Subject: New toy for next year: remote-controlled inflatable dinosaur

Hello,

We supply toys to two large retail chains, which reopen our prices every autumn. For next year they want an inflatable remote-control dinosaur: a tyrannosaur that stands up from a limp heap by itself, drives about, roars, and sinks again when switched off. We expect to sell 50,000 a year. Our aim is €14 ex works, remote included, and we will be asked for less each year after that.

Size is what sells it. Inflated, it should stand about 1.3 m high and 1.9 m long, but be no wider than 650 mm, so that it passes an indoor doorway. It should be up within 30 seconds. With its remote it may weigh 2.5 kg at most, because children carry it around.

It runs indoors, on hard floors and short-pile carpet, at 0.5 m/s or more, and must turn on the spot. It must not fall over when a child lets go of the controls at full speed. We want 20 minutes of play from a charge. The toy's battery is recharged from a USB supply. The remote takes ordinary AA cells and must suit small hands: no more than 150 by 110 mm seen from above.

Every control that a child presses has to take a push of 56 N. The toy must comply with EN 71-1 and EN IEC 62115. Please think about fingers, hair, jammed moving parts, and children opening battery compartments.

How it is built, and from what, we leave to you. Please tell us where you had to compromise.

Kind regards,
Purchasing, toys

## Design

**What the size and the floor ask for**

A figure 1.3 m high and 1.9 m long within 2.5 kg has to be mostly air. It encloses about 175 litres, so standing up in 30 s takes 175/30 = 5.8 l/s. I plan on 1.5 kg for the toy and 0.17 kg for the remote.

The hardest load case is a sudden stop. The tail pulls the mass back. I estimate its centre 200 mm above the floor and 68 mm behind the driven axle. The air inside adds about 0.2 kg, some 0.7 m up.

**Keeping it full of air**

A sealed bladder, pumped once, needs airtight seams and a valve, and does not sink by itself. I choose a sewn skin that leaks a little and a blower that runs all the time. When the blower stops, the figure sinks.

The blower sits in the right foot. In the belly it would raise the centre of mass and bring wires into the skin. An axial fan builds less pressure at the same tip speed, so the impeller is centrifugal: 62 mm across, with nine blades, pressed straight on the motor shaft. Without the inlet's mesh I estimate 8.5 l/s at 9,000 rpm, so it fills in 175/8.5 = 21 s, and then holds about 400 Pa.

The 2.5 mm impeller disc alone holds the blades upright. It should cup by about 1 mm at speed, and has 3 mm free above it.

**A skin of shaped panels**

The skin is 34 panels of 0.25 mm coated fabric, doubled at the hems, with felt teeth. Flat-cut panels need darts to form a head or a thigh, and each dart is another leaking seam. Shaping the panels over formers avoids them. The load is small: along the back, 400 Pa × 0.246 m = 98 N per metre of seam.

**Holding the cloth to the base**

Gluing the hems would prevent service. A hard clamp would depend on the scatter of two large mouldings. Instead, each foot has a deck whose skirt presses the doubled hem 1 mm into 3 mm foam on a flat ledge. A 4 mm cord in the hem lies inside the skirt. Only 2.5 mm is left between skirt and ledge, so the cord cannot pull through.

**Four contacts, with the wheels in front**

The driven wheels stand under the balls of the feet, 284 mm apart, with a swivel castor under each heel. Extra castors ahead of the wheels could lift the tyres off an uneven floor. With this layout both tyres stay down even if one castor is raised.

The weight gives 1.5 × 9.81 × 0.068 = 1.0 N m against tipping forward. A stop at a m/s² gives (1.5 × 0.20 + 0.2 × 0.7)a = 0.44a, so the heels lift at about 2.3 m/s². The controller, whose program is not written yet, must therefore ramp the wheels at 1 m/s².

Both soles are one ABS moulding, so wheels and castors share one datum. A common wall and four ribs underneath tie the soles together.

**Drive force and gearing**

Starting on carpet needs 1.7 kg × 1 m/s² = 1.7 N, plus about 0.1 × 14.7 = 1.5 N of rolling resistance: 3.2 N. Each motor gives 3 mN m at 10,000 rpm. Through 40.7:1 at 73 % that is 0.089 N m at the wheel, or 3.6 N at 25 mm radius and 7.1 N for the pair.

Grip is the tighter limit. The wheels carry 9.0 N at rest, and 2.5 N of that moves to the castors during a forward start. At a friction of 0.6, the remaining 6.5 N gives 3.9 N.

Two equal gear stages would need a last wheel of 77 teeth, 23 mm in pitch radius at module 0.6. There are only 16 mm between axle and tray floor. Three stages bring it down to 44 teeth and 13.2 mm. At the bridge's current limit that mesh carries 0.122/0.0132 = 9.2 N, about 17 MPa at the root of a 12-tooth pinion 3.6 mm wide in mesh. Acetal and PA6 gears alternate along the train.

The steel axle is 4 mm thick. With all the weight on the wheels, 7.4 N about 9.7 mm outside its bearing gives 72 N mm, or 11 MPa.

**What the price decides**

One type of brushed motor serves both wheels and the blower. The right drive is the left one turned half round, so cases, gears and hubs need one set of moulds. There are no encoders or brakes.

The remote's sticks press dome keys. Proportional sticks would steer more finely but cost more, so speed comes in steps from a button.

At 50,000 a year the plastic parts are injection moulded: ABS for housings, acetal and PA6 for gears and castors, TPE for tyres. This asks for drafted walls of mostly 1.6 to 2 mm and bosses cored for thread-forming screws. Axles and roller pins are headed from wire.

**Battery, leads and jams**

The left foot holds a bought 7.4 V, 1,200 mAh pack, the board and the speaker. The pack comes out to be charged from a USB lead. Four leads cross between the soles under a soft grommet; none enters the figure.

Short of a jam, 1.2 A for the blower, 2 × 0.83 A for the wheels and 0.25 A for the electronics would make 3.1 A, just over the pack's 3 A. The controller must therefore hold the blower to 1.0 A while the wheels turn, which leaves 2.9 A at most. A figure that is driven while it fills rises more slowly. The pack lasts 1.2/2.9 = 0.41 h, or 25 minutes.

If the blower jams, the controller is to stop it after a second, and a resettable fuse backs this up. If it only drags and heats slowly, a cut-out on its motor opens at 70 °C. A jammed wheel motor is held to 0.83 A, but has no cut-out. How hot it gets in its closed case has to be worked out; it may need one too. Air inlet and outlet are slotted, 3.8 mm wide at most. The slots stop fingers but not hair, so a mesh with 0.5 mm openings is glued into a recess over the inlet's slots. I estimate that it takes 60 Pa while the figure fills. Lint has to be brushed off it through the slots. Both battery covers close with a captive screw.

Hair wound on a 4 mm axle would be pulled with up to 0.122/0.002 = 61 N. Each hub therefore has a closed outer face, and each gear case a collar that reaches into the hub over axle and boss, to 0.8 mm from that face. Round the tyre the same torque pulls with 0.122/0.025 = 4.9 N.

**A remote for small hands**

Three AA cells in line would be 151 mm long, over the limit before any wall. Side by side they fit a bay of 57 by 45 mm. Pushed hard, the sticks land on feet, the air button on legs and the power button on its rim, so the boards take the load and not the keys.

**Assembly and service**

Each drive is closed by two screws of its own. Because of the collar, the hub is pressed on only then, with the axle's head held from behind. The drive can be tried before it goes into the tray. Castors, drives, inlet mesh, blower, speaker and board follow, then the leads and foam tape. The decks go into the sewn skin through its hems, the cords are drawn up, and ten screws from below hold the decks. The same screws release the skin for repair.

**Check against the brief**

- Height and length: met, 1.30 m and 1.88 m.
- Width: met, 585 mm across the thighs, of 650 mm.
- Up within 30 s: 21 s by estimate, without the mesh; to be tested with it. As 5.8 l/s is enough, mesh, cooling air and leaking seams together may cost up to 2.7 l/s, and less on a low pack.
- Mass: 1.67 kg by estimate, within 2.5 kg; to be weighed.
- Speed: met by calculation. 245 rpm on a 25 mm radius gives 0.64 m/s. At 6.0 V, with the pack nearly empty, the motor idles at 9,700 rpm; rolling takes some 400 of these and leaves 0.60 m/s, above the 0.5 asked.
- Hard floor and carpet: to be tested. The 20 mm castor rollers may stop at a thick rug's edge.
- Turning on the spot: met, wheels running against each other. They grip with 0.6 × 9.0 N × 0.142 m = 0.77 N m; rolling on carpet takes about 0.24 N m. The tail tip then sweeps a radius of 1.4 m.
- Letting go at full speed: to be tested. By calculation the ramp stays under half of what would lift the heels. A hard push from behind still tips it onto its toes; whether it then falls must be tried.
- Roaring: not shown. The speaker is in, but the sound and what sets it off are still to be written.
- 20 minutes: 25 by calculation; to be tested.
- USB charging: open. The bought charging lead is not yet among the parts, nor in the mass above; one that raises 5 V to the pack's 8.4 V has to be chosen. The pack's cover has to be unscrewed each time.
- Remote: met, about 127 by 94 mm, of 150 by 110 mm, with AA cells.
- 56 N on controls: to be tested, also on the remote's slide switch, which has no separate stop.
- EN 71-1 and EN IEC 62115: to be tested, hair at the wheels and the air inlet included.
- €14, and less each year after: not costed; parts, moulds and sewing have to be priced before release. The shared motor, unhanded drives, single tray and key-type sticks serve it.

Two more compromises. The blower uses charge even when the toy stands still, and a little of its air is spent on cooling its motor. The rigid base is 310 by 368 mm and does not fold, so it sets the smallest carton.

design.py (build123d, millimetres) builds the pieces and their assembly, and ends with product, the parts list, where each made piece names the folder of its shop programs. Its other words: bodies: what moves as one, the first standing still; joins: how the copies of a body hold; joints: a tree, each at 0 in the pose drawn; stops: copies that meet at the end of a range; couples: gears, screws, belts and cables; rolls: how it runs on the floor; cables: drawn only; order: each copy with the way it comes from, and how far; show: about six seconds of the product at work; along: threaded on before the wire is fixed; beside: lies by the product; bends: pressed aside as the other moves; yearly: how many are made in a year; spec: the ratings, loads, sizes and flows of such a product; drives: what moves each axis. Part 1 of 3:

FILE: design.py
"""Inflatable radio-controlled tyrannosaur with its remote. The tail points to +x, the left side to -y."""

import math
from functools import cache
from itertools import accumulate

from build123d import *


# ---------------------------------------------------------------- sizes of the skin
CLOTH = 0.25
LAP = 0.4  # from one layer of cloth to the next, where panels lap
SEAM = 0.1  # each panel stands back so far from a butt seam; the stitches and the 6 mm allowances are not drawn
FAR = 2000

# Neck, trunk and tail: back x, z; belly x, z; half width.
TRUNK = [(-118, 1150, -262, 1140, 66), (-92, 1060, -304, 1039, 97), (-60, 963, -310, 931, 116), (-13, 877, -316, 814, 140),
         (57, 828, -302, 683, 166), (136, 811, -232, 525, 196), (227, 791, -85, 410, 203), (337, 749, 109, 363, 197),
         (445, 692, 344, 364, 169), (561, 654, 527, 397, 133), (744, 644, 751, 446, 100), (956, 643, 965, 508, 67),
         (1149, 629, 1152, 549, 39), (1264, 592, 1259, 551, 20), (1357, 547, 1355, 539, 4)]
# Skull with the upper jaw, and lower jaw: x; lowest z, highest z; half width; z of the widest line.
SKULL = [(-511, 1202, 1218, 12, 1209), (-503, 1193, 1236, 34, 1208), (-478, 1180, 1261, 56, 1204), (-435, 1163, 1259, 72, 1192),
         (-385, 1146, 1267, 86, 1183), (-325, 1127, 1286, 102, 1177), (-255, 1102, 1299, 114, 1177), (-185, 1083, 1287, 109, 1177),
         (-134, 1082, 1247, 81, 1165), (-105, 1108, 1201, 44, 1157), (-95, 1147, 1163, 8, 1155)]
JAW = [(-512, 1050, 1064, 12, 1057), (-504, 1039, 1073, 34, 1057), (-478, 1025, 1085, 58, 1061), (-430, 1007, 1100, 79, 1069),
       (-360, 989, 1117, 96, 1077), (-290, 988, 1137, 109, 1082), (-225, 1012, 1160, 114, 1092), (-175, 1050, 1170, 96, 1110),
       (-146, 1090, 1160, 56, 1125), (-135, 1123, 1141, 10, 1132)]
# Arm, from the shoulder to the palm: outer line x, z; inner line x, z; distance from the middle; half width.
ARM_Y = 180
ARM = [(-208, 828, -226, 830, 126, 9), (-184, 810, -256, 824, 136, 33), (-183, 756, -284, 784, 158, 47), (-222, 692, -298, 746, 177, 44),
       (-291, 647, -314, 726, ARM_Y, 39), (-359, 678, -339, 737, ARM_Y, 32), (-401, 717, -384, 761, ARM_Y, 24), (-437, 733, -433, 769, ARM_Y, 19),
       (-462, 732, -461, 768, ARM_Y, 17), (-474, 745, -474, 753, ARM_Y, 4)]
# Claws: root x, z; tip x, z.
CLAWS = [(-452, 756, -526, 764), (-450, 746, -506, 706)]
CLAW_ROOT_R, CLAW_TIP_R = 12, 2
# Foot and leg: z; front x, back x; inner y, outer y; how much of the sole's outline it keeps; how far its outer side leads.
LEG = [(65, -179, 163, 1.5, 192, 0.85, -3), (105, -159, 164, 3, 185, 0.5, -3), (148, -98, 155, 4, 170, 0.15, -3),
       (196, -71, 139, 5, 184, 0, -2), (263, -109, 141, 2, 248, 0, 18), (340, -122, 179, -10, 285, 0, 26), (420, -118, 226, -16, 292, 0, 27),
       (500, -103, 264, -18, 272, 0, 27), (570, -60, 267, -16, 234, 0, 21), (630, 30, 230, -8, 178, 0, 8), (660, 105, 170, 55, 110, 0, 0)]

# Each plane: x and z of a point on it, and how steeply it falls toward the tail.
HIP_SEAM = (-65, 557, 10.4)
BELLY_SEAM = (-65, 556, 32)
TAIL_SEAM = (252, 498, -4.3)
UPPER_LIP = (-300, 1133, 18.5)
LOWER_LIP = (-300, 1103, -12.5)
LEVEL = (0, 0, 0)
THROAT_X = -277
CHIN_Z, THROAT_Z, CHEST_Z, BELLY_Z = 1024, 982, 822, 682
BROW = 40  # the seam under the eyes, above the upper lip
MOUTH_CORNER, SINK_RUN = -295, 15  # behind the lining the muzzle comes down on the jaw, where it is sewn round cheeks and nape
ELBOW, WRIST_X = -291, -432  # the elbow seam, measured along the hip seam
SHOULDER, RUMP = 60, 640  # seams round the body, along the hip seam
NECK, CHEEK, ANKLE = 360, 540, -408  # seams above and below the hip seam
FOOT_TOP = 160
LEG_SEAM_Y = 110
TONGUE_RISE, TONGUE_ROOT = 19, -32
EYE = Location((-268, -106, 1208), (73, -3, 0))

# Tooth strips: where the front lies along the lip; (radius, angle) of each roll from the middle back; straight end; height; teeth.
FELT = 1
UPPER_TEETH = (-224.2, [(63, 40), (29, 22), (240, 18)], 82, 23, 17)
LOWER_TEETH = (-219.2, [(50, 8), (70, 59), (420, 12)], 32, 21, 17)
ROLL_GAP, TOOTH_BAND, TOOTH_TIP = 2, 7, 3

# ---------------------------------------------------------------- sizes of the base
WALL, THIN = 2, 1.6
DRAFT = 1.5
CLEAR_Z = 7  # floor clearance
FLOOR_Z = CLEAR_Z + WALL
RIM_Z, LEDGE_Z, LEDGE, STEP_LEAN = 31, 14, 8, 10  # a flat ledge runs round inside the rim
KEELS = (-90, -45, 0, 45)  # ribs that tie the two soles together underneath
# The left sole at the inside of its rim's top: corners, and their radii.
SOLE = [(-158, -1), (-150, -128), (-60, -186), (140, -140), (160, -1)]
SOLE_R = 55
# Each deck's skirt presses a doubled hem down into foam on the ledge, so that the mouldings' scatter doesn't loosen it.
# A cord in the hem's edge lies inside the skirt, and is too thick to pass under it
HEM, SEAL, SEAL_W, SEAL_SQUEEZE, CORD_D = 0.5, 3, 5, 1, 4
SEAL_INSET, SKIRT_INSET, CORD_INSET = 0.6, 1.7, 5.5  # from the top of the rim
HEM_Z = LEDGE_Z + SEAL - SEAL_SQUEEZE
SKIRT_Z, SKIRT_LEAD = HEM_Z + HEM, 0.4
DECK_Z, DECK_LEAN, DECK_EDGE = 55, 2, 4
PILOT, BOSS, BORE = 2.05, 5.6, 2.9  # for thread-forming screws of 2.6
SMALL_PILOT, SMALL_BOSS, SMALL_BORE = 1.7, 4.8, 2.5  # for those of 2.2
INSERT_D, INSERT_LENGTH = 3.5, 5  # the covers' brass inserts, M2.5, drawn at the size of their holes
# Each battery cover hooks in at one end, and keeps its screw at the other by a DIN 6799 clip in the screw's groove (EN IEC 62115).
COVER_BORE, COVER_HEAD, COVER_SCREW = 2.7, 4.7, 8
GROOVE_D, GROOVE_AT, GROOVE_W = 1.9, 2.2, 0.54
COVER_LAP, COVER_TAIL, COVER_EAR, CLIP_ROOM = 2, 6, 7, (5.2, 1.6)
DECK_SCREWS = [(-137, 70), (125, 32), (-20, 153), (80, 126), (28, 76)]  # in the right sole; the left is its mirror
TOWER_Z, TOWER_CUP = 43, 1.5  # the deck's bosses stand in cups on the towers
TUNNEL_X, LEAD_D, LEAD_PITCH = (82, 96), 1.3, 1.8  # four leads cross between the soles here, under a grommet

# A drive under the ball of each foot: motor, three spur stages and a wheel
WHEEL_X, WHEEL_Y, WHEEL_R, WHEEL_W, HUB_R, HUB_RIB, TYRE_STRETCH = -60, 142, 25, 14, 21.5, 0.35, 0.5
AXLE_D, AXLE_TIP, AXLE_HEAD = 4, -5, (6, 1.2)
HUB_SEAT, GEAR_SEAT = 6, 7  # how long each grips its knurl
MODULE, PINION, WHEEL_TEETH, AXLE_TEETH, SHIFT, BACKLASH = 0.6, 12, 40, 44, 0.3, 0.12
STAGE, LAST_STAGE = MODULE * (PINION + WHEEL_TEETH) / 2, MODULE * (PINION + AXLE_TEETH) / 2
SECOND_X, FIRST_X, MOTOR_X = -LAST_STAGE, -LAST_STAGE - STAGE, -LAST_STAGE - 2 * STAGE  # from the axle
RATIO = (WHEEL_TEETH / PINION) ** 2 * AXLE_TEETH / PINION  # 40.7 to 1
CASE_IN, CASE_SIDE, CASE_DEEP = (11, 26), 2.6, 14.4  # the gears' room, inward from the wheel's middle
COLLAR, COLLAR_Y = (9.8, 13), THIN - WHEEL_W / 2 + 0.8  # it reaches into the hub over boss and axle, so that no hair winds on them
END_PLAY = 0.2
GEAR_Y, GEAR_LENGTH = CASE_IN[0] + END_PLAY, CASE_IN[1] - CASE_IN[0] - 2 * END_PLAY
MOTOR_Y = CASE_IN[1] + CASE_SIDE
# Along their shafts: where the pinion starts, where it meets the wheel, where the wheel ends.
PINION_W, FIRST_GEAR, SECOND_GEAR, AXLE_GEAR = 4.8, (4.5, 9.8, 12.8), (0, 5.3, 8.5), (0.8, 4.4)
PIN_D, PIN_LENGTH = 2, 18
PIN_Y = (sum(CASE_IN) - PIN_LENGTH) / 2
CASE_EARS = [(20.5, 18), (-60, 17), (-29.5, 52)]  # screwed to the tray
CASE_CLOSERS = [(-14, 36), (-66.5, 52)]  # screwed to each other, so that a drive is closed and tried before it goes in
CASE_PEGS = [(20.5, 12), (-29.5, 45)]
CASE_BOX = (MOTOR_X - 7.4, CASE_DEEP + 1.8, CASE_IN[0] - CASE_SIDE, MOTOR_Y)  # round the gears
NEST_WALL, NEST_H, SEAT_LEAD = 1.8, 3, 0.3
MOTOR_D, MOTOR_FLATS, MOTOR_LENGTH, MOTOR_NOSE, MOTOR_HOLES, SHAFT_D, SHAFT_OUT = 24.2, 18.3, 30.5, 6.15, 16.5, 2, 10  # a 280 can
DRIVES = [Location((WHEEL_X, -WHEEL_Y, WHEEL_R)), Location((WHEEL_X, WHEEL_Y, WHEEL_R), (0, 0, 180))]

# A swivel castor under each heel. The weight lies between wheels and castors, three fifths of it on the wheels,
# which therefore stay on the floor over a step or with one castor raised
CASTORS = [(108, 85 * side) for side in (-1, 1)]
ROLLER_PIN_D, ROLLER_PIN_LENGTH, ROLLER_PIN_HEAD = 3, 16.1, (4.6, 0.8)
TRAIL, ROLLER_R, ROLLER_W, FORK_W, FORK_Z, STEM_D, STEM_Z, WELL_D = 8, 10, 9.6, 16.4, 24.5, 7, 36.3, 41

# The blower in the right foot draws through the sole and blows up the leg
FAN = (-80, 62)
IMPELLER_R, BLADES, BLADE_H, IMPELLER_Z = 31, 9, 15.5, 27.2
DISC_T = 2.5  # the disc alone holds the blades upright at speed
INTAKE_R, INTAKE_Z = 23, FLOOR_Z + 1.2
MESH_D, MESH_T = 56, 0.4  # in a recess over the inlet's slots, to keep hair out
SCROLL_R, TONGUE_ANGLE, SCROLL_Z = (34, 48), -40, 32.7
CHIMNEY, CHIMNEY_R = (FAN[0] + 70, 35), 21
GASKET, GASKET_D, GASKET_SQUEEZE = 4, (48, 40), 1.2
MOTOR_CAP = (48, 24)  # across and high, on the right deck
BLEED_D, BLEED_PITCH = 3, (10, 12)  # four holes in the cap let a twentieth of the air out over the motor, to cool it
CUT_OUT = (7, 3.5, 15)  # a bimetal switch against the motor's flat, in its lead
CHIMNEY_Z = DECK_Z - THIN - GASKET + GASKET_SQUEEZE
VOLUTE_EARS, VOLUTE_EAR_Z = [(-116, 98), (-125, 31), (16, 50)], 19
GUARD_SLOT, GUARD_PITCH = 3.8, 5.6

# Pack, board, power key and speaker in the left foot
PACK = (68, 37, 19)  # two 18650 cells in a sleeve
PACK_BAY = dict(x=-46, y=-39, length=96, width=39, z0=CLEAR_Z, z1=FLOOR_Z + 19.3, wall=WALL)
PACK_X, BAY_SOCKET = -59.5, (-10, -39)
SM_WINDOW, SM_MOUTH, SM_BACK, SM_PLUG_END = (11.2, 7.6), -8, 12, -13  # the pack's JST SM pair, heights from the bay's roof
PACK_STOP = PACK_X + PACK[0] / 2 + 0.3
BOARD, BOARD_SIZE, PCB = (50, -35, 19), (62, 46), 1.6
BOARD_HOLES = [(x, y) for x in (-27, 27) for y in (-19, 19)]
# Sockets of the JST XH series, 2.5 pitch: x, y on the board, and how they are turned.
SOCKET, PLUG, PLUG_SEAT = (7.4, 5.75, 7), (6, 4.3, 8.3), 1.5
SOCKETS = {"pack": (-26, -5, 90), "left motor": (26, -11, 90), "speaker": (-5, -18, 0), "right motor": (26, -2, 90), "blower": (26, 9, 90)}
KEY, KEY_H, KEY_PRELOAD, KEY_TRAVEL = 8, 5, 0.3, 1.2  # a key makes at 1.0 of these 1.5
POWER_HEAD = 1.9  # from the power button's shoulder to its face
SPEAKER, SPEAKER_D, SPEAKER_H, STRAP = (52, -98), 36, 7, 48
PAD, PAD_D, PAD_SQUEEZE = 3, 14, 0.8
STRAP_Z = FLOOR_Z + SPEAKER_H + PAD - PAD_SQUEEZE

# ---------------------------------------------------------------- sizes of the remote (z = 0 at the joint of its shells)
# The right half of its outline at the joint, at the face and at the back.
JOINT_LINE = [(10, 29), (28, 28.5), (43, 25), (53.5, 16), (59.5, 1), (63, -18), (63, -36), (57.5, -51.5), (45, -59), (31.5, -55), (20, -45.5), (7, -42.5)]
FACE_LINE = [(8, 23.6), (24, 23.6), (38, 21.8), (47.5, 14.8), (52.4, 3), (51.6, -7), (48, -14.4), (42.5, -19.6), (35, -22.8), (27, -23.6), (17, -23.6), (6, -23.6)]
BACK_LINE = [(9, 22), (26, 21.5), (39, 18.5), (47, 11), (52, -1), (55, -18), (55, -34), (51.5, -45), (44, -50), (35, -47), (23, -39), (8, -36)]
# Heights, and how far the outline has come in from the joint's to the face's or the back's.
FRONT_ROWS = [(-4, -0.03), (0, 0), (4, 0.04), (8, 0.16), (11.5, 0.38), (13.8, 0.67), (15, 1)]
BACK_ROWS = [(4, -0.02), (0, 0), (-6, 0.04), (-12, 0.15), (-16.5, 0.36), (-19.5, 0.66), (-21, 1)]
FACE_Z, BACK_Z = FRONT_ROWS[-1][0], BACK_ROWS[-1][0]
PANEL, PANEL_T = (102, 44), 1.2
ROOF_Z = FACE_Z - PANEL_T - THIN
PANEL_PEGS = [(x, y) for x in (-12, 12) for y in (-4, 12)]
STICK_X, BEZEL_D, DOME_R, PIVOT_Z, WING, KEY_ARM, STICK_ANGLE, THUMB_D, THUMB_Z = 31, 26, 10, 8.5, 13, 9, 8, 16, 21
THUMB_H, THUMB_CROWN_R = 5.6, 18
WING_W, WING_TOP, TRUNNION_D, STICK_FORK = 10, 1.2, 3.6, 11  # for a thumb's full force
STICKS = [Location((-STICK_X, 0, PIVOT_Z), (0, 0, 90)), Location((STICK_X, 0, PIVOT_Z))]
BUTTON, BUTTON_Y, SLIDE_Y, SLIDE_TRAVEL, LAMP_Y = (26, 9.5), -13, 2, 2.5, 14
# Keys, board, screws and the bay for three AA cells (IEC LR6)
KEYS = [(-STICK_X, KEY_ARM), (-STICK_X, -KEY_ARM), (STICK_X - KEY_ARM, 0), (STICK_X + KEY_ARM, 0), (0, BUTTON_Y)]
REMOTE_BOARD = [(-47, -21), (47, -21), (47, 7), (29, 21), (-29, 21), (-47, 7)]
REMOTE_BOARD_HOLES = [(x, y) for x in (-19.5, 19.5) for y in (-16, 16)]
CELL_SOCKET = (-41, -14)  # JST XH, under the board
SHELL_SCREWS = [(-45, -42), (45, -42), (-41, 17.5), (41, 17.5)]
CELL_D, CELL_LENGTH, CELL_PITCH = 14.3, 50.3, 14.8
CELL_BAY = dict(x=0, y=-8, length=57, width=45, z0=BACK_Z, z1=-4.6, wall=THIN)
CELL_Z = CELL_BAY["z1"] - 7.4
CONTACT_X, CONTACT_T, CONTACT_STRIP, CONTACT_H, CONTACT_PIP, CONTACT_GRIP = 28.35, 1, 0.3, 14.4, 0.6, 0.08
REMOTE = Location((330, -560, -BACK_Z), (0, 0, -20))  # it lies on the floor beside the toy


# ---------------------------------------------------------------- features that the mouldings share
CUT = Mode.SUBTRACT


def drafted(face, z0, z1, draft=1.0):
    """The face carried from z0 to z1, narrowing on its way."""
    face = Pos(0, 0, z0) * face
    if face.normal_at().Z * (z1 - z0) < 0:
        face = -face
    return Solid.extrude_taper(face, (0, 0, z1 - z0), draft) if draft else Solid.extrude(face, (0, 0, z1 - z0))


def draw(sketch, z0, z1, draft=1.0, mode=Mode.ADD):
    add([drafted(face, z0, z1, draft) for face in sketch.faces()], mode=mode)


def oblong(x0, x1, y0, y1, r=0.0):
    face = Face(Wire.make_polygon([(x0, y0), (x1, y0), (x1, y1), (x0, y1)]))
    return face.fillet_2d(r, face.vertices()) if r else face


def slab(x0, x1, y0, y1, z0, z1, r=0.0, draft=1.0, mode=Mode.ADD):
    """A block, rib or pocket from z0 to z1, narrowing on its way."""
    add(drafted(oblong(x0, x1, y0, y1, r), z0, z1, draft), mode=mode)


def posts(places, d, z0, z1, draft=1.0, mode=Mode.ADD):
    """Round bosses or pockets, d across at z0 and narrowing toward z1."""
    height = abs(z1 - z0)
    starts = [Plane((x, y, z0), z_dir=(0, 0, z1 - z0)) for x, y in places]
    add([Solid.make_cone(d / 2, d / 2 - height * math.tan(math.radians(draft)), height, at) if draft else Solid.make_cylinder(d / 2, height, at) for at in starts], mode=mode)


def bores(places, d, z0, z1, lead=0.3):
    """Holes from z0 to z1, with a lead-in at z0."""
    posts(places, d, z0, z1, 0, CUT)
    posts(places, d + 2 * lead, z0, z0 + math.copysign(lead, z1 - z0), 45, CUT)


def pilots(places, d, z0, z1):
    """Cored holes for thread-forming screws: d across where the thread bites, with a lead-in at z0."""
    posts(places, d + 0.05, z0, z1, 0.55, CUT)
    posts(places, d + 0.65, z0, z0 + math.copysign(0.35, z1 - z0), 45, CUT)


def screw_bosses(places, z0, z1, small=False):
    """Bosses from z0 to z1, cored from their free end for a thread-forming screw."""
    boss, pilot = (SMALL_BOSS, SMALL_PILOT) if small else (BOSS, PILOT)
    posts(places, boss + abs(z1 - z0) * math.tan(math.radians(1.2)), z0, z1, 0.6)
    pilots(places, pilot, z1, z0)


def rod(x, y0, y1, d, z=0.0):
    return Solid.make_cylinder(d / 2, y1 - y0, Plane((x, y0, z), z_dir=(0, 1, 0)))


def turned(*profile):
    """A profile of (radius, z) revolved about z."""
    with BuildSketch(Plane.XZ, mode=Mode.PRIVATE) as section:
        Polygon(*profile, align=None)
    revolve(section.sketch, Axis.Z)


def both_sides(places):
    return [(x, y * side) for side in (-1, 1) for x, y in places]


def placed(frame, places):
    return [tuple((frame * Pos(x, y)).position)[:2] for x, y in places]


def guard_slots(centre, r, z0, z1):
    """Slots too narrow for a finger, over a round opening with a bar across its middle."""
    count = int(2 * r / GUARD_PITCH)
    with BuildSketch(mode=Mode.PRIVATE) as slots:
        for k in range(count):
            x = (k - (count - 1) / 2) * GUARD_PITCH
            length = math.sqrt(r * r - x * x) - 0.9
            with Locations(*[(centre[0] + x, centre[1] + side * (0.9 + length / 2)) for side in (-1, 1)]):
                RectangleRounded(GUARD_SLOT, length, 1)
    draw(slots.sketch, z0, z1, 2, CUT)


def bay_screw(x, y, length, **_):
    return (x + length / 2 + COVER_EAR, y)


def bay_hinge(x, length, **_):
    return x - length / 2 - COVER_TAIL


def cover_outline(grow, **bay):
    """Square at its tabs, tapering to its screw."""
    (screw, y), tail, half = bay_screw(**bay), bay_hinge(**bay), bay["width"] / 2 + COVER_LAP
    side = [(tail, half), (screw - COVER_EAR + COVER_LAP, half), (screw + 4.5, 5)]
    with BuildSketch(mode=Mode.PRIVATE) as outline:
        Polygon(*[(u, y - v) for u, v in side], *[(u, y + v) for u, v in side[::-1]], align=None)
        fillet(outline.vertices(), 2)
        if grow:
            offset(amount=grow)
    return outline.sketch


def bay_pocket(x, y, length, width, z0, z1, wall):
    return drafted(oblong(x - length / 2, x + length / 2, y - width / 2, y + width / 2, 0.8), z0 + wall, z1, 0.6)


def tab_slots(**bay):
    """Through the ledge, where the cover's tabs hook over the shell."""
    tail, ledge = bay_hinge(**bay), bay["z0"] + bay["wall"]
    return [drafted(oblong(tail - 3, tail + 3.4, y - 4.6, y + 4.6), ledge + THIN, ledge, 3) for y in (bay["y"] - bay["width"] / 4, bay["y"] + bay["width"] / 4)]


def battery_bay(x, y, length, width, z0, z1, wall):
    """A bay that opens downward, with a ledge, an insert's boss and two slots for its cover's tabs."""
    bay = dict(x=x, y=y, length=length, width=width, z0=z0, z1=z1, wall=wall)
    screw, ledge, seat = [bay_screw(**bay)], z0 + wall, z0 + wall + CLIP_ROOM[1]
    draw(cover_outline(THIN, **bay), ledge, ledge + THIN)
    slab(x - length / 2 - THIN, x + length / 2 + THIN, y - width / 2 - THIN, y + width / 2 + THIN, ledge, z1 + THIN, 2.4, 0.6)
    posts(screw, 2 * INSERT_D + 1, ledge, seat + INSERT_LENGTH + 3.1)
    draw(cover_outline(0, **bay), z0, ledge, 0, CUT)
    add([bay_pocket(**bay), *tab_slots(**bay)], mode=CUT)
    posts(screw, CLIP_ROOM[0], ledge, seat, 2, CUT)
    posts(screw, INSERT_D, seat, seat + INSERT_LENGTH + 1.5, 0.55, CUT)


def bay_cover(bay, rib):
    """A rib of that height stiffens each long edge."""
    bay = {**bay, "x": 0, "y": 0}
    length, width, wall, tail = bay["length"], bay["width"], bay["wall"], bay_hinge(**bay)
    with BuildPart() as part:
        draw(cover_outline(-0.2, **bay), wall, 0, 2)
        for side in (-1, 1):
            slab(tail - 2.2, tail + 2.4, side * width / 4 - 3.8, side * width / 4 + 3.8, wall, wall + 1.2, draft=5)
            slab(2 - length / 2, length / 2 - 2, *sorted((side * (width / 2 - 1.6), side * (width / 2 - 0.4))), wall, wall + rib)
        bores([bay_screw(**bay)], COVER_BORE, 0, wall, lead=(COVER_HEAD - COVER_BORE) / 2)
    return part.part


# ---------------------------------------------------------------- the skin
def smooth(rows, count):
    """So many rows, on smooth curves through the given ones."""
    steps = [math.dist(a, b) for a, b in zip(rows, rows[1:])]
    rates = [[(v - u) / h for u, v in zip(a, b)] for a, b, h in zip(rows, rows[1:], steps)]
    slopes = [[(p * k + q * h) / (h + k) for p, q in zip(a, b)] for a, b, h, k in zip(rates, rates[1:], steps, steps[1:])]
    first, last = ([1.5 * r - 0.5 * s for r, s in zip(rates[k], slopes[k])] for k in (0, -1))
    slopes = [first, *slopes, last]
    out = []
    for i in range(count):
        s = i * len(steps) / (count - 1)
        k = min(int(s), len(steps) - 1)
        t, h = s - k, steps[k]
        out.append([(1 + 2 * t) * (1 - t) ** 2 * a + t * (1 - t) ** 2 * h * p + t * t * (3 - 2 * t) * b + t * t * (t - 1) * h * q
                    for a, b, p, q in zip(rows[k], rows[k + 1], slopes[k], slopes[k + 1])])
    return out


def around(count, full=0.0):
    """Points round a unit circle; full pushes its four shoulders out."""
    turns = [(k + 0.5) * 2 * math.pi / count for k in range(count)]
    return [((1 + full * math.sin(2 * t) ** 2) * math.cos(t), (1 + full * math.sin(2 * t) ** 2) * math.sin(t)) for t in turns]


def oval_ring(ax, az, bx, bz, y, half):
    return [Vector((ax + bx + u * (ax - bx)) / 2, v * half - y, (az + bz + u * (az - bz)) / 2) for u, v in around(12)]


def head_ring(x, low, high, half, widest):
    middle = (low + high) / 2
    return [Vector(x, v * half, middle + u * (high - middle) + (widest - middle) * (1 - u * u)) for u, v in around(20, 0.04)]


def sole_outline(inset=0.0):
    """The left sole's face, so far inside the top of its rim."""
    with BuildSketch(mode=Mode.PRIVATE) as plan:
        Polygon(*SOLE, align=None)
        fillet(plan.vertices(), SOLE_R)
        if inset:
            offset(amount=-inset)
    return plan.sketch.face()


def rim_inset(z):
    """How far the inside of the rim has come in at height z."""
    return (RIM_Z - z) * math.tan(math.radians(DRAFT))


@cache
def sole_ring():
    """Points round the sole, brought to a box from -1 to 1."""
    edge = sole_outline().outer_wire()
    box = edge.bounding_box()
    rays = [Edge.make_line(box.center(), box.center() + Vector(u * box.size.X, v * box.size.Y)) for u, v in around(48)]
    points = [edge.closest_points(ray)[0] - box.center() for ray in rays]
    return [(p.X * 2 / box.size.X, p.Y * 2 / box.size.Y) for p in points]


def leg_ring(z, x0, x1, y0, y1, keep, lead):
    blend = [(u + keep * (p - u), v + keep * (q - v)) for (p, q), (u, v) in zip(sole_ring(), around(48, 0.03))]
    return [Vector((x0 + x1 + u * (x1 - x0)) / 2 + lead * v, (v * (y1 - y0) - y0 - y1) / 2, z) for u, v in blend]


def grown(rings, grow, sink=0.0):
    """The rings moved out square to the surface that they span; by sink less behind the mouth. The first and the last stay flat."""
    out, last = [], len(rings) - 1
    middles = [sum(ring, Vector()) / len(ring) for ring in rings]
    for i, ring in enumerate(rings):
        before, after, moved = rings[max(i - 1, 0)], rings[min(i + 1, last)], []
        for k, p in enumerate(ring):
            normal = (ring[(k + 1) % len(ring)] - ring[k - 1]).cross(after[k] - before[k]).normalized()
            normal *= math.copysign(1, normal.dot(p - middles[i]))
            if i in (0, last):
                end = (ring[0] - middles[i]).cross(ring[len(ring) // 4] - middles[i]).normalized()
                end *= math.copysign(1, end.dot(middles[i] - middles[1 if i == 0 else -2]))
                lean = normal.dot(end)
                normal = end + (normal - end * lean) / (1 + lean)
            moved.append(p + normal * (grow - sink * min(max((p.X - MOUTH_CORNER) / SINK_RUN, 0), 1)))
        out.append(moved)
    return out


def loop(ring):
    """A smooth closed wire through the points, in four quarters."""
    count, quarter = len(ring), len(ring) // 4

    def way(k):
        return ((ring[(k + 1) % count] - ring[k - 1]) * 8 - (ring[(k + 2) % count] - ring[k - 2])) / 12

    return Wire([Edge.make_spline((ring + ring)[k:k + quarter + 1], [way(k), way((k + quarter) % count)], parameters=list(range(quarter + 1)), scale=False)
                 for k in range(0, count, quarter)])


@cache
def rings_of(name):
    if name == "trunk":
        return [oval_ring(*row[:4], 0, row[4]) for row in smooth(TRUNK, 29)]
    if name == "arm":
        return [oval_ring(*row) for row in smooth(ARM, 28)]
    if name == "leg":
        box = sole_outline().bounding_box()
        feet = [(RIM_Z - drop, box.min.X + drop / 3, box.max.X - drop / 4, -box.max.Y, -box.min.Y - drop / 5, 1, 0) for drop in (20, 0)]
        return [leg_ring(*row) for row in smooth(feet + LEG, 25)]
    return [head_ring(*row) for row in smooth({"skull": SKULL, "jaw": JAW}[name], 31)]


@cache
def balloon(name, grow, sink=0.0):
    """One part of the inflated figure as a solid, grown all round."""
    if name == "other leg":
        return balloon("leg", grow).mirror(Plane.XZ)
    if name in ("upper claw", "lower claw"):
        x0, z0, x1, z1 = CLAWS[name == "lower claw"]
        root, tip = Vector(x0, -ARM_Y, z0), Vector(x1, -ARM_Y, z1)
        claw = Solid.make_cone(CLAW_ROOT_R + grow, CLAW_TIP_R + grow, (tip - root).length + grow, Plane(root, x_dir=(0, 1, 0), z_dir=tip - root))
        return claw.fillet(CLAW_TIP_R * 0.7 + grow, [claw.edges().filter_by(GeomType.CIRCLE).sort_by(SortBy.RADIUS)[0]])
    return Solid.make_loft([loop(ring) for ring in grown(rings_of(name), grow, sink)])


@cache
def figure(names, grow, sink=0.0):
    first, *rest = (balloon(name, round(grow, 3), sink) for name in names)
    return first.fuse(*rest) if rest else first


def seam_frame(x, z, fall):
    return Location((x, 0, z), (0, fall, 0))


HEAD = ("skull", "jaw", "trunk")
# Each panel: the parts it lies on; its layer; its frame; the limits of its seams in that frame (x, y, z), None where it has none.
PANELS = {
    "shoulder": (("trunk", "arm", "leg"), 0, seam_frame(*HIP_SEAM), (ELBOW, SHOULDER), (None, 0), (0, NECK)),
    "flank": (("trunk", "leg"), 0, seam_frame(*HIP_SEAM), (SHOULDER, RUMP), (None, 0), (0, None)),
    "tail side": (("trunk",), 0, seam_frame(*HIP_SEAM), (RUMP, None), (None, 0), (0, None)),
    "jaw": (HEAD, 0, seam_frame(*HIP_SEAM), (None, None), (None, None), (NECK, CHEEK)),
    "mouth lining": (HEAD, 1, seam_frame(*LOWER_LIP), (None, 6), (None, None), (0, 156)),
    "muzzle": (HEAD, 2, seam_frame(*UPPER_LIP), (None, None), (None, None), (0, BROW)),
    "crown": (HEAD, 2, seam_frame(*UPPER_LIP), (None, None), (None, None), (BROW, None)),
    "tongue": (("jaw",), 2, seam_frame(*LOWER_LIP), (None, TONGUE_ROOT), (None, None), (TONGUE_RISE, None)),
    "eye": (("skull",), 3, EYE, (-90, 90), (-70, 70), (0, None)),
    "chin": (("jaw", "trunk"), 1, seam_frame(*LEVEL), (None, THROAT_X), (None, None), (THROAT_Z, CHIN_Z)),
    "throat": (("trunk",), 1, seam_frame(*LEVEL), (None, THROAT_X), (None, None), (CHEST_Z, THROAT_Z)),
    "chest": (("trunk",), 1, seam_frame(*LEVEL), (None, THROAT_X), (None, 0), (BELLY_Z, CHEST_Z)),
    "belly": (("trunk",), 1, seam_frame(*BELLY_SEAM), (None, 260), (None, 0), (None, 0)),
    "tail underside": (("trunk",), 1, seam_frame(*TAIL_SEAM), (-200, 1010), (None, None), (None, 0)),
    "outer leg": (("leg",), 0, seam_frame(*HIP_SEAM), (None, None), (None, -LEG_SEAM_Y), (ANKLE, 0)),
    "inner leg": (("leg",), 0, seam_frame(*HIP_SEAM), (None, None), (-LEG_SEAM_Y, 0), (ANKLE, 0)),
    "foot": (("leg",), -1, seam_frame(*LEVEL), (None, None), (None, -LEG_SEAM_Y), (RIM_Z - SEAM, FOOT_TOP)),
    "instep": (("leg",), -1, seam_frame(*LEVEL), (None, None), (-LEG_SEAM_Y, None), (RIM_Z - SEAM, FOOT_TOP)),
    "forearm": (("arm",), 0, seam_frame(*HIP_SEAM), (ELBOW - 105, ELBOW), (None, None), (None, None)),
    "hand": (("arm", "upper claw", "lower claw"), -1, Location((0, -ARM_Y, 0)), (None, WRIST_X + 12), (None, None), (None, None)),
}
BETWEEN_LEGS = ("belly", "tail underside")  # their edges turn in along the thighs
OVER_LINING = ("muzzle", "crown", "eye")  # they lie one layer lower behind the mouth


def window(name, more=0.0):
    """The room between a panel's seams."""
    low = [-FAR if a is None else a + SEAM - more for a, _ in PANELS[name][3:]]
    high = [FAR if b is None else b - SEAM + more for _, b in PANELS[name][3:]]
    return Solid.make_box(*(b - a for a, b in zip(low, high)), Plane(tuple(low)))


def filled(name, cloth, more=0.0):
    """What a panel encloses, in its own frame, with so much of its cloth."""
    names, layer, frame = PANELS[name][:3]
    room = figure(names, layer * LAP + cloth, LAP * (name in OVER_LINING)) & (frame * window(name, more))
    if name == "chest":  # its lower edge steps up over the belly
        step = Plane(sewn("belly")).offset(cloth + SEAM)
        lap = figure(names, (layer + 1) * LAP + cloth) & (frame * window(name, more))
        room = room.split(step, Keep.TOP).fuse(lap.split(step, Keep.BOTTOM))
    if name in BETWEEN_LEGS:
        room = room.cut(*(balloon(leg, round(LAP + CLOTH - cloth, 3)) for leg in ("leg", "other leg")))
    return frame.inverse() * max(room.solids(), key=lambda s: s.volume)


@cache
def panel(name):
    """A panel of cloth as the air holds it: of the left side, if there are two."""
    outside, inside = filled(name, CLOTH), filled(name, 0, more=2)
    with BuildPart() as part:
        add(outside, clean=False)
        add(inside, mode=Mode.SUBTRACT, clean=False)
    return part.part


def other_side(left):
    with BuildPart() as part:
        add(left, clean=False)
        mirror(about=Plane.XZ, mode=Mode.REPLACE)
    return part.part


def sewn(name):
    """Where a panel lies in the figure."""
    return PANELS[name][2]


def opposite(name):
    """Where the right side's panel lies, if its frame is off the middle."""
    (x, y, z), (a, b, c) = sewn(name).position, sewn(name).orientation
    return Location((x, -y, z), (-a, b, -c))


def tooth_line(strip):
    """The middle of the felt from end to end, as (length, radius) of each stretch; a flat has no radius."""
    _, rolls, end, _, _ = strip
    half = [stretch for r, angle in rolls[1:] for stretch in ((ROLL_GAP, None), (math.radians(angle) * (r + FELT / 2), r + FELT / 2))] + [(end, None)]
    r, angle = rolls[0]
    return half[::-1] + [(2 * math.radians(angle) * (r + FELT / 2), r + FELT / 2)] + half


def on_strip(strip, along, out=0.0, z=0.0):
    """The point so far along a tooth strip from its front, and so far outside its middle."""
    line = tooth_line(strip)
    middle = len(line) // 2
    x, y, turn, left = strip[0] - FELT / 2, 0, 0, abs(along)
    for length, r in [(line[middle][0] / 2, line[middle][1]), *line[middle + 1:], (FAR, None)]:
        step = min(left, length)
        if r:
            x, y, turn = x + r * (math.cos(turn) - math.cos(turn + step / r)), y + r * (math.sin(turn + step / r) - math.sin(turn)), turn + step / r
        else:
            x, y = x + step * math.sin(turn), y + step * math.cos(turn)
        left -= step
    return Vector(x - out * math.cos(turn), math.copysign(1, along) * (y + out * math.sin(turn)), z)


def tooth_gaps(strip):
    """The notches in the flat strip: three corners each, as (along, height)."""
    length, (height, count) = sum(n for n, _ in tooth_line(strip)), strip[3:]
    pitch = length / count
    half = (pitch - TOOTH_TIP) / 2
    return [[(s - half, height), (s, TOOTH_BAND), (s + half, height)] for s in (k * pitch - length / 2 for k in range(count + 1))]


def teeth(strip, way):
    line = tooth_line(strip)
    marks = [s - sum(n for n, _ in line) / 2 for s in (0, *accumulate(n for n, _ in line))]
    with BuildPart() as part:
        with BuildSketch():
            with BuildLine():
                for out in (-FELT / 2, FELT / 2):
                    for a, b, (_, r) in zip(marks, marks[1:], line):
                        if r:
                            ThreePointArc(*(on_strip(strip, s, out) for s in (a, (a + b) / 2, b)))
                        else:
                            Line(on_strip(strip, a, out), on_strip(strip, b, out))
                for s in (marks[0], marks[-1]):
                    Line(on_strip(strip, s, -FELT / 2), on_strip(strip, s, FELT / 2))
            make_face()
        extrude(amount=strip[3], dir=(0, 0, way))
        for (a, top), (s, root), (b, _) in tooth_gaps(strip):
            corners = [(s + (a - s) * 1.05, root + (top - root) * 1.05), (s, root), (s + (b - s) * 1.05, root + (top - root) * 1.05)]
            add(Solid.make_loft([Wire.make_polygon([on_strip(strip, u, out, way * v) for u, v in corners]) for out in (-3, 3)], ruled=True), mode=Mode.SUBTRACT)
    return part.part


def hem_room(cloth):
    """What the left hem encloses, from the top of the rim down to the seal."""
    return drafted(sole_outline(cloth), RIM_Z, HEM_Z + cloth, DRAFT)


@cache
def make_left_hem():
    """It follows the rim down, turns in under the deck's skirt, and ends at its cord; the casing round the cord is not drawn"""
    with BuildPart() as part:
        add(hem_room(0))
        add(hem_room(HEM), mode=CUT)
        draw(sole_outline(CORD_INSET + CORD_D / 2), HEM_Z, HEM_Z + HEM, 0, CUT)
    return part.part


def make_left_shoulder():
    return panel("shoulder")


def make_right_shoulder():
    return other_side(panel("shoulder"))


def make_left_flank():
    return panel("flank")


def make_right_flank():
    return other_side(panel("flank"))


def make_left_tail_side():
    return panel("tail side")


def make_right_tail_side():
    return other_side(panel("tail side"))


def make_left_eye():
    return panel("eye")


def make_right_eye():
    return other_side(panel("eye"))


def make_left_outer_leg():
    return panel("outer leg")


def make_right_outer_leg():
    return other_side(panel("outer leg"))


def make_left_inner_leg():
    return panel("inner leg")


def make_right_inner_leg():
    return other_side(panel("inner leg"))


def make_left_foot():
    return panel("foot")


def make_right_foot():
    return other_side(panel("foot"))


def make_left_instep():
    return panel("instep")


def make_right_instep():
    return other_side(panel("instep"))


def make_left_chest():
    return panel("chest")


def make_right_chest():
    return other_side(panel("chest"))


def make_left_belly():
    return panel("belly")


def make_right_belly():
    return other_side(panel("belly"))


def make_left_forearm():
    return panel("forearm")


def make_right_forearm():
    return other_side(panel("forearm"))


def make_right_hem():
    return other_side(make_left_hem())


def make_jaw():
    return panel("jaw")


def make_mouth_lining():
    return panel("mouth lining")


def make_muzzle():
    return panel("muzzle")


def make_crown():
    return panel("crown")


def make_tongue():
    return panel("tongue")


def make_chin():
    return panel("chin")


def make_throat():
    return panel("throat")


def make_tail_underside():
    return panel("tail underside")


def make_hand():
    return panel("hand")


def make_upper_teeth():
    return teeth(UPPER_TEETH, -1)


def make_lower_teeth():
    return teeth(LOWER_TEETH, 1)


# ---------------------------------------------------------------- the base
DECK_TOWERS = both_sides(DECK_SCREWS)
CASE_SCREWS, CLOSING_SCREWS = ([place for frame in DRIVES for place in placed(frame, ears)] for ears in (CASE_EARS, CASE_CLOSERS))
BOARD_SCREWS = placed(Pos(BOARD), BOARD_HOLES)
STRAP_SCREWS = [(SPEAKER[0], SPEAKER[1] + side * STRAP / 2) for side in (-1, 1)]


def gussets(height):
    """Four ribs that brace a castor's boss on the roof of its well."""
    with BuildPart(mode=Mode.PRIVATE) as ribs:
        slab(-WELL_D / 2, WELL_D / 2, -0.8, 0.8, 0, height)
        slab(-0.8, 0.8, -WELL_D / 2, WELL_D / 2, 0, height)
        add(Solid.make_cone(WELL_D / 2 + 1.5, STEM_D / 2 + 1, height), mode=Mode.INTERSECT)
    return ribs.part


def case_nest():
    """A low frame with a lead-in, in which a gear case stands; it is open beside the wheel. z = 0 is the axle."""
    floor, top = FLOOR_Z - WHEEL_R, FLOOR_Z - WHEEL_R + NEST_H

    def box(grow):
        return [edge + grow * way for edge, way in zip(CASE_BOX, (-1, 1, -1, 1))]

    with BuildPart(mode=Mode.PRIVATE) as nest:
        slab(*box(NEST_WALL), floor, top, 3.8)
        slab(*box(0), top, floor, 2, 0.6, CUT)
        slab(*box(0.6), top, top - 0.7, 2.6, 45, CUT)
        slab(-WHEEL_R, WHEEL_R, 0, CASE_IN[0], top, floor, mode=CUT)
    return nest.part


def make_tray():
    """Both soles in one moulding; it carries the drives, the castors, the blower and the electrics."""
    under = LEDGE_Z - WALL
    rim = drafted(sole_outline(-WALL), RIM_Z, under, DRAFT)
    outside = rim.fillet(1.2, rim.edges().group_by(Axis.Z)[0]) + drafted(sole_outline(LEDGE - WALL), under, CLEAR_Z, STEP_LEAN)
    inside = drafted(sole_outline(), RIM_Z, LEDGE_Z, DRAFT) + drafted(sole_outline(LEDGE), LEDGE_Z, FLOOR_Z, STEP_LEAN)
    with BuildPart() as part:
        add([outside, outside.mirror(Plane.XZ)])
        slab(TUNNEL_X[0] - WALL, TUNNEL_X[1] + WALL, -12, 12, LEDGE_Z, CLEAR_Z)
        for x in KEELS:
            slab(x - 0.9, x + 0.9, -12, 12, LEDGE_Z, CLEAR_Z)
        add([inside, inside.mirror(Plane.XZ)], mode=CUT)
        slab(*TUNNEL_X, -12, 12, RIM_Z, FLOOR_Z, draft=0.6, mode=CUT)
        # wheel slots and castor wells
        for y in (-WHEEL_Y, WHEEL_Y):
            slab(WHEEL_X - 22, WHEEL_X + 22, y - WHEEL_W / 2 - 1.3, y + WHEEL_W / 2 + 1.3, FLOOR_Z, CLEAR_Z, 2, 2, CUT)
        for x, y in CASTORS:
            at, seat, roof, top = [(x, y)], FORK_Z, FORK_Z + 1.5, STEM_Z - 0.3
            posts(at, WELL_D + 2 * WALL, FLOOR_Z, roof + WALL)
            posts(at, WELL_D, CLEAR_Z, roof, mode=CUT)
            posts(at, STEM_D + 4, roof + WALL, top)
            add(Pos(x, y, roof + WALL) * gussets(top - roof - WALL - 0.5))
            posts(at, STEM_D + 4, roof, seat, 3)
            posts(at, STEM_D + 0.5, seat, top + 0.3, 0.5, CUT)
            posts(at, STEM_D + 1.2, seat, seat + 0.5, 45, CUT)
        # towers for the decks' screws, which go in from below
        posts(DECK_TOWERS, 10.4, FLOOR_Z, TOWER_Z + TOWER_CUP, 0.8)
        posts(DECK_TOWERS, BOSS + 1.6, TOWER_Z + TOWER_CUP, TOWER_Z, 15, CUT)
        posts(DECK_TOWERS, 7.2, CLEAR_Z, TOWER_Z - WALL, 0.8, CUT)
        posts(DECK_TOWERS, BORE, TOWER_Z - WALL, TOWER_Z, 0, CUT)
        # seats of the gear cases, the blower and the board
        add([drive * case_nest() for drive in DRIVES])
        screw_bosses(CASE_SCREWS, FLOOR_Z, WHEEL_R - WALL)
        screw_bosses(VOLUTE_EARS, FLOOR_Z, VOLUTE_EAR_Z)
        posts([FAN], 2 * IMPELLER_R + 2, FLOOR_Z, INTAKE_Z, 45)
        posts([FAN], MESH_D + 0.4, INTAKE_Z, INTAKE_Z - MESH_T, mode=CUT)
        guard_slots(FAN, INTAKE_R, INTAKE_Z, CLEAR_Z)
        screw_bosses(BOARD_SCREWS, FLOOR_Z, BOARD[2], small=True)
        # guide of the power button
        posts([BOARD[:2]], 18.4, FLOOR_Z, FLOOR_Z + 6)
        posts([BOARD[:2]], 15.5, FLOOR_Z + 6, FLOOR_Z, mode=CUT)
        bores([BOARD[:2]], 10.5, FLOOR_Z, CLEAR_Z)
        # speaker ring and grille
        posts([SPEAKER], SPEAKER_D + 3.2, FLOOR_Z, FLOOR_Z + 2.5)
        posts([SPEAKER], SPEAKER_D + 0.5, FLOOR_Z + 2.5, FLOOR_Z, 2, CUT)
        guard_slots(SPEAKER, 15, FLOOR_Z, CLEAR_Z)
        screw_bosses(STRAP_SCREWS, FLOOR_Z, STRAP_Z)
        # the pack's bay, with a stop for the pack and a window for its socket
        battery_bay(**PACK_BAY)
        slab(PACK_STOP, PACK_STOP + THIN, PACK_BAY["y"] - 12, PACK_BAY["y"] + 12, PACK_BAY["z1"], PACK_BAY["z1"] - 8)
        x, y = BAY_SOCKET
        slab(x - SM_WINDOW[0] / 2, x + SM_WINDOW[0] / 2, y - SM_WINDOW[1] / 2, y + SM_WINDOW[1] / 2, PACK_BAY["z1"], PACK_BAY["z1"] + THIN, draft=0, mode=CUT)
    return part.part


def make_grommet():
    """It carries the ledges and the wall between the soles over the leads; z = 0 is the tray's floor."""
    wall, half, ledge = -SOLE[0][1], (TUNNEL_X[1] - TUNNEL_X[0]) / 2 + 0.05, LEDGE_Z - FLOOR_Z
    side = [(wall + LEDGE + 0.5, 0), (wall + LEDGE, ledge), (wall + rim_inset(LEDGE_Z), ledge), (wall, RIM_Z - FLOOR_Z)]
    with BuildPart() as part:
        with BuildSketch(Plane.YZ):
            Polygon((0, 0), *side, (0, side[-1][1]), align=None)
            mirror(about=Plane.YZ)
        extrude(amount=half, both=True)
        slab(-2 * LEAD_PITCH - 0.3, 2 * LEAD_PITCH + 0.3, -12, 12, 0, LEAD_D + 0.1, draft=3, mode=CUT)
    return part.part


@cache
def plain_deck():
    """The left deck: its skirt presses the hem on the seal, and its top shuts the foot off from the works. Ribs carry the screws' pull to the skirt."""
    roof, bosses, edge = DECK_Z - THIN, DECK_TOWERS[:len(DECK_SCREWS)], sole_outline(SKIRT_INSET + 2).outer_wire()
    with BuildPart() as part:
        draw(sole_outline(SKIRT_INSET), SKIRT_Z + SKIRT_LEAD, DECK_Z, DECK_LEAN)
        fillet(part.edges().group_by(Axis.Z)[-1], DECK_EDGE)
        draw(sole_outline(SKIRT_INSET), SKIRT_Z + SKIRT_LEAD, SKIRT_Z, 45)
        room = drafted(sole_outline(SKIRT_INSET + THIN), SKIRT_Z, roof, DECK_LEAN)
        room = room.fillet(DECK_EDGE - THIN, room.edges().group_by(Axis.Z)[-1])
        for x, y in bosses[:-1]:
            way = edge.closest_points(Vertex(x, y, 0))[0] - Vector(x, y)
            room -= Plane((x, y), x_dir=way, z_dir=(0, 0, 1)) * drafted(oblong(2, way.length + 2, -0.7, 0.7), DECK_Z, TOWER_Z + TOWER_CUP + 1)
        add(room, mode=CUT)
        screw_bosses(bosses, roof, TOWER_Z)
    return part.part


def make_left_deck():
    return plain_deck()


def make_right_deck():
    """As the left, with a vented cap over the blower's motor and the guarded outlet into the foot."""
    across, high = MOTOR_CAP
    with BuildPart() as part:
        add(plain_deck().mirror(Plane.XZ))
        posts([FAN], across, DECK_Z, DECK_Z + high, 3)
        fillet(part.edges().sort_by(Axis.Z)[-1], 2.4)
        posts([FAN], across - 2 * THIN, DECK_Z - THIN, DECK_Z + high - THIN, 3, CUT)
        posts(placed(Pos(FAN), both_sides([(side * BLEED_PITCH[0] / 2, BLEED_PITCH[1] / 2) for side in (-1, 1)])), BLEED_D, DECK_Z + high - THIN, DECK_Z + high, 3, CUT)
        guard_slots(CHIMNEY, CHIMNEY_R - 1.2, DECK_Z - THIN, DECK_Z)
    return part.part


MOTOR_END = MOTOR_Y + MOTOR_LENGTH + 0.3


def case_outside():
    """The outer form of the lower half of a gear case."""
    with BuildPart() as part:
        slab(*CASE_BOX, 0, -CASE_DEEP - THIN, 2, 0.6)
        slab(MOTOR_X - MOTOR_D / 2 - 1.8, MOTOR_X + MOTOR_D / 2 + 1.8, CASE_IN[1], MOTOR_END + 1.8, 0, -MOTOR_FLATS / 2 - THIN, 2, 0.6)
    return part.part


@cache
def case_half():
    """The lower half of a gear case, split through its shafts at z = 0."""
    near, far = CASE_IN
    with BuildPart() as part:
        add(case_outside())
        # half of the collar round the hub's boss
        add(rod(0, COLLAR_Y, near - 1, COLLAR[1]) & drafted(oblong(-10, 10, -10, 20), 0, -10, 0))
        add(rod(0, COLLAR_Y - 1, near - CASE_SIDE, COLLAR[0]), mode=CUT)
        with BuildSketch(mode=Mode.PRIVATE) as ears:
            for x, y in CASE_EARS + CASE_CLOSERS:
                with Locations((x, y - 3)):
                    RectangleRounded(10.4, 14, 1.5)
        draw(ears.sketch, 0, -WALL)
        slab(MOTOR_X - 5.6, CASE_DEEP, near - 0.1, far + 0.1, 0, -CASE_DEEP, 0.8, 0.6, CUT)
        slab(MOTOR_X - MOTOR_D / 2 - 0.1, MOTOR_X + MOTOR_D / 2 + 0.1, MOTOR_Y - 0.1, MOTOR_END, 0, -MOTOR_FLATS / 2 - 0.05, 0, 0.6, CUT)
        add([rod(0, 0, MOTOR_Y + 1, AXLE_D + 0.2), rod(MOTOR_X, far - 1, MOTOR_Y, MOTOR_NOSE + 0.05)], mode=CUT)
        add([rod(x, PIN_Y - 0.1, PIN_Y + PIN_LENGTH + 0.1, PIN_D + 0.04) for x in (FIRST_X, SECOND_X)], mode=CUT)
        # lead-ins for the gears, their pins and the axle
        slab(MOTOR_X - 5.6 - SEAT_LEAD, CASE_DEEP + SEAT_LEAD, near - 0.1 - SEAT_LEAD, far + 0.1 + SEAT_LEAD, 0, -SEAT_LEAD - 0.1, 1.1, 45, CUT)
        for x, d, y0, y1 in ((0, AXLE_D + 0.2, 0, MOTOR_Y + 1), *[(x, PIN_D, PIN_Y - 0.3, PIN_Y + PIN_LENGTH + 0.3) for x in (FIRST_X, SECOND_X)]):
            slab(x - d / 2 - SEAT_LEAD, x + d / 2 + SEAT_LEAD, y0, y1, 0, -SEAT_LEAD - 0.2, draft=45, mode=CUT)
        slab(MOTOR_X - 10, MOTOR_X + 10, MOTOR_END - 1, MOTOR_END + 3, 0, -5.3, draft=2, mode=CUT)  # the motor's rear bearing and tags
        posts(CASE_EARS, BORE, 0, -WALL, 0, CUT)
    return part.part


def make_lower_case():
    """Two pegs locate the upper half, and two bosses take the screws that close it."""
    with BuildPart() as part:
        add(case_half())
        posts(CASE_CLOSERS, BOSS + 0.2, -WALL, -12.4, 0.6)
        pilots(CASE_CLOSERS, PILOT, 0, -11)
        posts(CASE_PEGS, 2, 0, 1.8, 3)
    return part.part


def make_upper_case():
    with BuildPart() as part:
        add(case_half().mirror(Plane.XY))
        bores(CASE_PEGS, 2.1, 0, WALL)
        posts(CASE_CLOSERS, BORE, 0, WALL, 0, CUT)
    return part.part


def spur(count, z0, z1):
    """Involute teeth of 20 degrees. A wheel has a tooth on x; a pinion, shifted outward, has a gap there."""
    shift, phase = (SHIFT, 0.5) if count == PINION else (-SHIFT, 0)
    pressure, pitch_r = math.radians(20), MODULE * count / 2
    base, tip, root = pitch_r * math.cos(pressure), pitch_r + MODULE * (1 + shift), pitch_r - MODULE * (1.25 - shift)

    def half(r):
        lean = math.acos(min(base / r, 1))
        thick = MODULE * (math.pi / 2 + 2 * shift * math.tan(pressure)) - BACKLASH / 2
        return thick / (2 * pitch_r) + math.tan(pressure) - pressure - math.tan(lean) + lean

    def at(k, r, side):
        turn = 2 * math.pi * (k + phase) / count + side * half(r)
        return (r * math.cos(turn), r * math.sin(turn))

    start = max(base, root)
    flank = (start, (start + tip) / 2, tip)
    with BuildSketch(mode=Mode.PRIVATE) as outline:
        with BuildLine():
            for k in range(count):
                for side in (-1, 1):
                    ThreePointArc(*(at(k, r, side) for r in flank))
                    if root < start:
                        Line(at(k, root, side), at(k, start, side))
                Line(at(k, tip, -1), at(k, tip, 1))
                Line(at(k, root, 1), at(k + 1, root, -1))
        make_face()
    draw(outline.sketch, z0, z1, 0)


def make_pinion():
    with BuildPart() as part:
        spur(PINION, 0, PINION_W)
        bores([(0, 0)], SHAFT_D - 0.06, PINION_W, 0)
    return part.part


def cluster(start, step, end):
    """A pinion and a wheel in one, with a sleeve that fills the width of the case."""
    with BuildPart() as part:
        spur(PINION, start, step)
        spur(WHEEL_TEETH, step, end)
        if start:
            posts([(0, 0)], 4.8, start, 0)
        posts([(0, 0)], 4.8, end, GEAR_LENGTH)
        bores([(0, 0)], PIN_D + 0.15, GEAR_LENGTH, 0, lead=0.2)
    return part.part


def make_first_gear():
    return cluster(*FIRST_GEAR)


def make_second_gear():
    return cluster(*SECOND_GEAR)

def make_axle_gear():
    with BuildPart() as part:
        spur(AXLE_TEETH, *AXLE_GEAR)
        posts([(0, 0)], 7.6, AXLE_GEAR[1], GEAR_LENGTH)
        posts([(0, 0)], 7.6, AXLE_GEAR[0], 0)
        posts([(0, 0)], AXLE_D + 0.35, GEAR_LENGTH, GEAR_SEAT, mode=CUT)
        bores([(0, 0)], AXLE_D - 0.08, GEAR_SEAT, 0, lead=0.1)
    return part.part


def headed(d, length, head):
    """The profile of a headed pin, from its tip."""
    across, high = head
    return [(0, 0), (d / 2 - 0.4, 0), (d / 2, 0.6), (d / 2, length), (across / 2, length), (across / 2, length + high - 0.3), (across / 2 - 0.3, length + high), (0, length + high)]


AXLE_PROFILE = headed(AXLE_D, MOTOR_Y + 0.3 - AXLE_TIP, AXLE_HEAD)
ROLLER_PIN_PROFILE = headed(ROLLER_PIN_D, ROLLER_PIN_LENGTH, ROLLER_PIN_HEAD)


def make_roller_pin():
    """Knurled under its head, where the fork grips it."""
    with BuildPart() as part:
        turned(*ROLLER_PIN_PROFILE)
    return part.part


def make_axle():
    """Headed, and knurled under the hub and the gear."""
    with BuildPart() as part:
        turned(*AXLE_PROFILE)
    return part.part


def make_hub():
    """Its outer face is closed; its boss turns inside the gear case's collar."""
    half, seat = WHEEL_W / 2, AXLE_D / 2 - 0.04
    floor, grip = THIN - half, AXLE_TIP + 0.6 + HUB_SEAT
    with BuildPart() as part:
        turned((0, -half), (HUB_R - 0.5, -half), (HUB_R - 0.07, 0.5 - half), (HUB_R, -1.2), (HUB_R + HUB_RIB, 0), (HUB_R, 1.2), (HUB_R - 0.07, half - 0.5), (HUB_R - 0.5, half),
               (HUB_R - THIN, half), (HUB_R - THIN - 0.3, floor), (4.3, floor), (4, half), (seat + 0.3, half), (seat + 0.1, grip + 0.3), (seat, grip), (seat, floor), (0, floor))
    return part.part


def make_tyre():
    """Stretched over the hub's rib."""
    half, bore = WHEEL_W / 2, HUB_R - TYRE_STRETCH
    with BuildPart() as part:
        turned((bore + HUB_RIB, 0), (WHEEL_R, 0), (WHEEL_R - 0.1, half), (bore, half), (bore, 1.2))
        fillet(part.edges().group_by(Axis.Z)[-1].sort_by(SortBy.RADIUS)[-1], 2)
        mirror(about=Plane.XY)
    return part.part


def make_castor_fork():
    """Its stem turns in the tray; z = 0 is the floor."""
    gap, outer = ROLLER_W / 2 + 0.15, FORK_W / 2
    with BuildPart() as part:
        with BuildSketch(Plane.XZ):
            with BuildLine():
                Polyline((TRAIL - 3, ROLLER_R - 3), (-6, FORK_Z - 2.5), (-6.1, FORK_Z), (TRAIL + 4.9, FORK_Z), (TRAIL + 4.2, ROLLER_R - 0.3))
                ThreePointArc((TRAIL + 4.2, ROLLER_R - 0.3), (TRAIL + 1.5, ROLLER_R - 3.95), (TRAIL - 3, ROLLER_R - 3))
            make_face()
        extrude(amount=outer + 1, both=True)
        slab(-20, 20, -outer, outer, FORK_Z, 0, draft=0.6, mode=Mode.INTERSECT)
        slab(-20, 20, -gap - 0.15, gap + 0.15, 0, FORK_Z - 2.5, draft=0.6, mode=CUT)
        posts([(0, 0)], STEM_D + 0.2, FORK_Z, STEM_Z, 0.5)
        pilots([(0, 0)], PILOT, STEM_Z, FORK_Z)
        add(fork_pin_room(-outer, outer), mode=CUT)
    return part.part


def fork_pin_room(y0, y1):
    return rod(TRAIL, y0, y1, ROLLER_PIN_D - 0.06, ROLLER_R)


def make_castor_roller():
    half = ROLLER_W / 2
    with BuildPart() as part:
        turned((0, 0), (ROLLER_R, 0), (ROLLER_R - 0.1, half - 0.6), (ROLLER_R - 2.4, half - 0.6), (ROLLER_R - 2.55, 1), (3.65, 1), (3.5, half), (0, half))
        fillet(part.edges().filter_by(GeomType.CIRCLE).filter_by(lambda e: e.arc_center.Z > 2).sort_by(SortBy.RADIUS)[-1], 1.5)
        mirror(about=Plane.XY)
        bores([(0, 0)], ROLLER_PIN_D + 0.2, half, -half)
    return part.part


CUT_OUT_PLACE = (FAN[0], FAN[1] + (MOTOR_FLATS + CUT_OUT[1]) / 2)


def scroll_outline(grow):
    """The spiral round the impeller, the duct, and the foot of the chimney."""
    def at(angle):
        r = SCROLL_R[0] + (SCROLL_R[1] - SCROLL_R[0]) * (angle - TONGUE_ANGLE) / (270 - TONGUE_ANGLE) + grow
        return (FAN[0] + r * math.cos(math.radians(angle)), FAN[1] + r * math.sin(math.radians(angle)))

    with BuildSketch(mode=Mode.PRIVATE) as outline:
        with BuildLine():
            first = ThreePointArc(at(TONGUE_ANGLE - 20), at(20), at(100))
            TangentArc(at(100), at(270), tangent=first % 1)
            Line(at(270), at(TONGUE_ANGLE - 20))
        make_face()
        add(oblong(FAN[0], CHIMNEY[0], at(270)[1], FAN[1] - 22 + grow))
        with Locations(CHIMNEY):
            Circle(CHIMNEY_R + grow + 0.4)
        if grow:
            fillet(outline.vertices().sort_by_distance((*at(TONGUE_ANGLE), 0))[0], 2)
    return outline.sketch
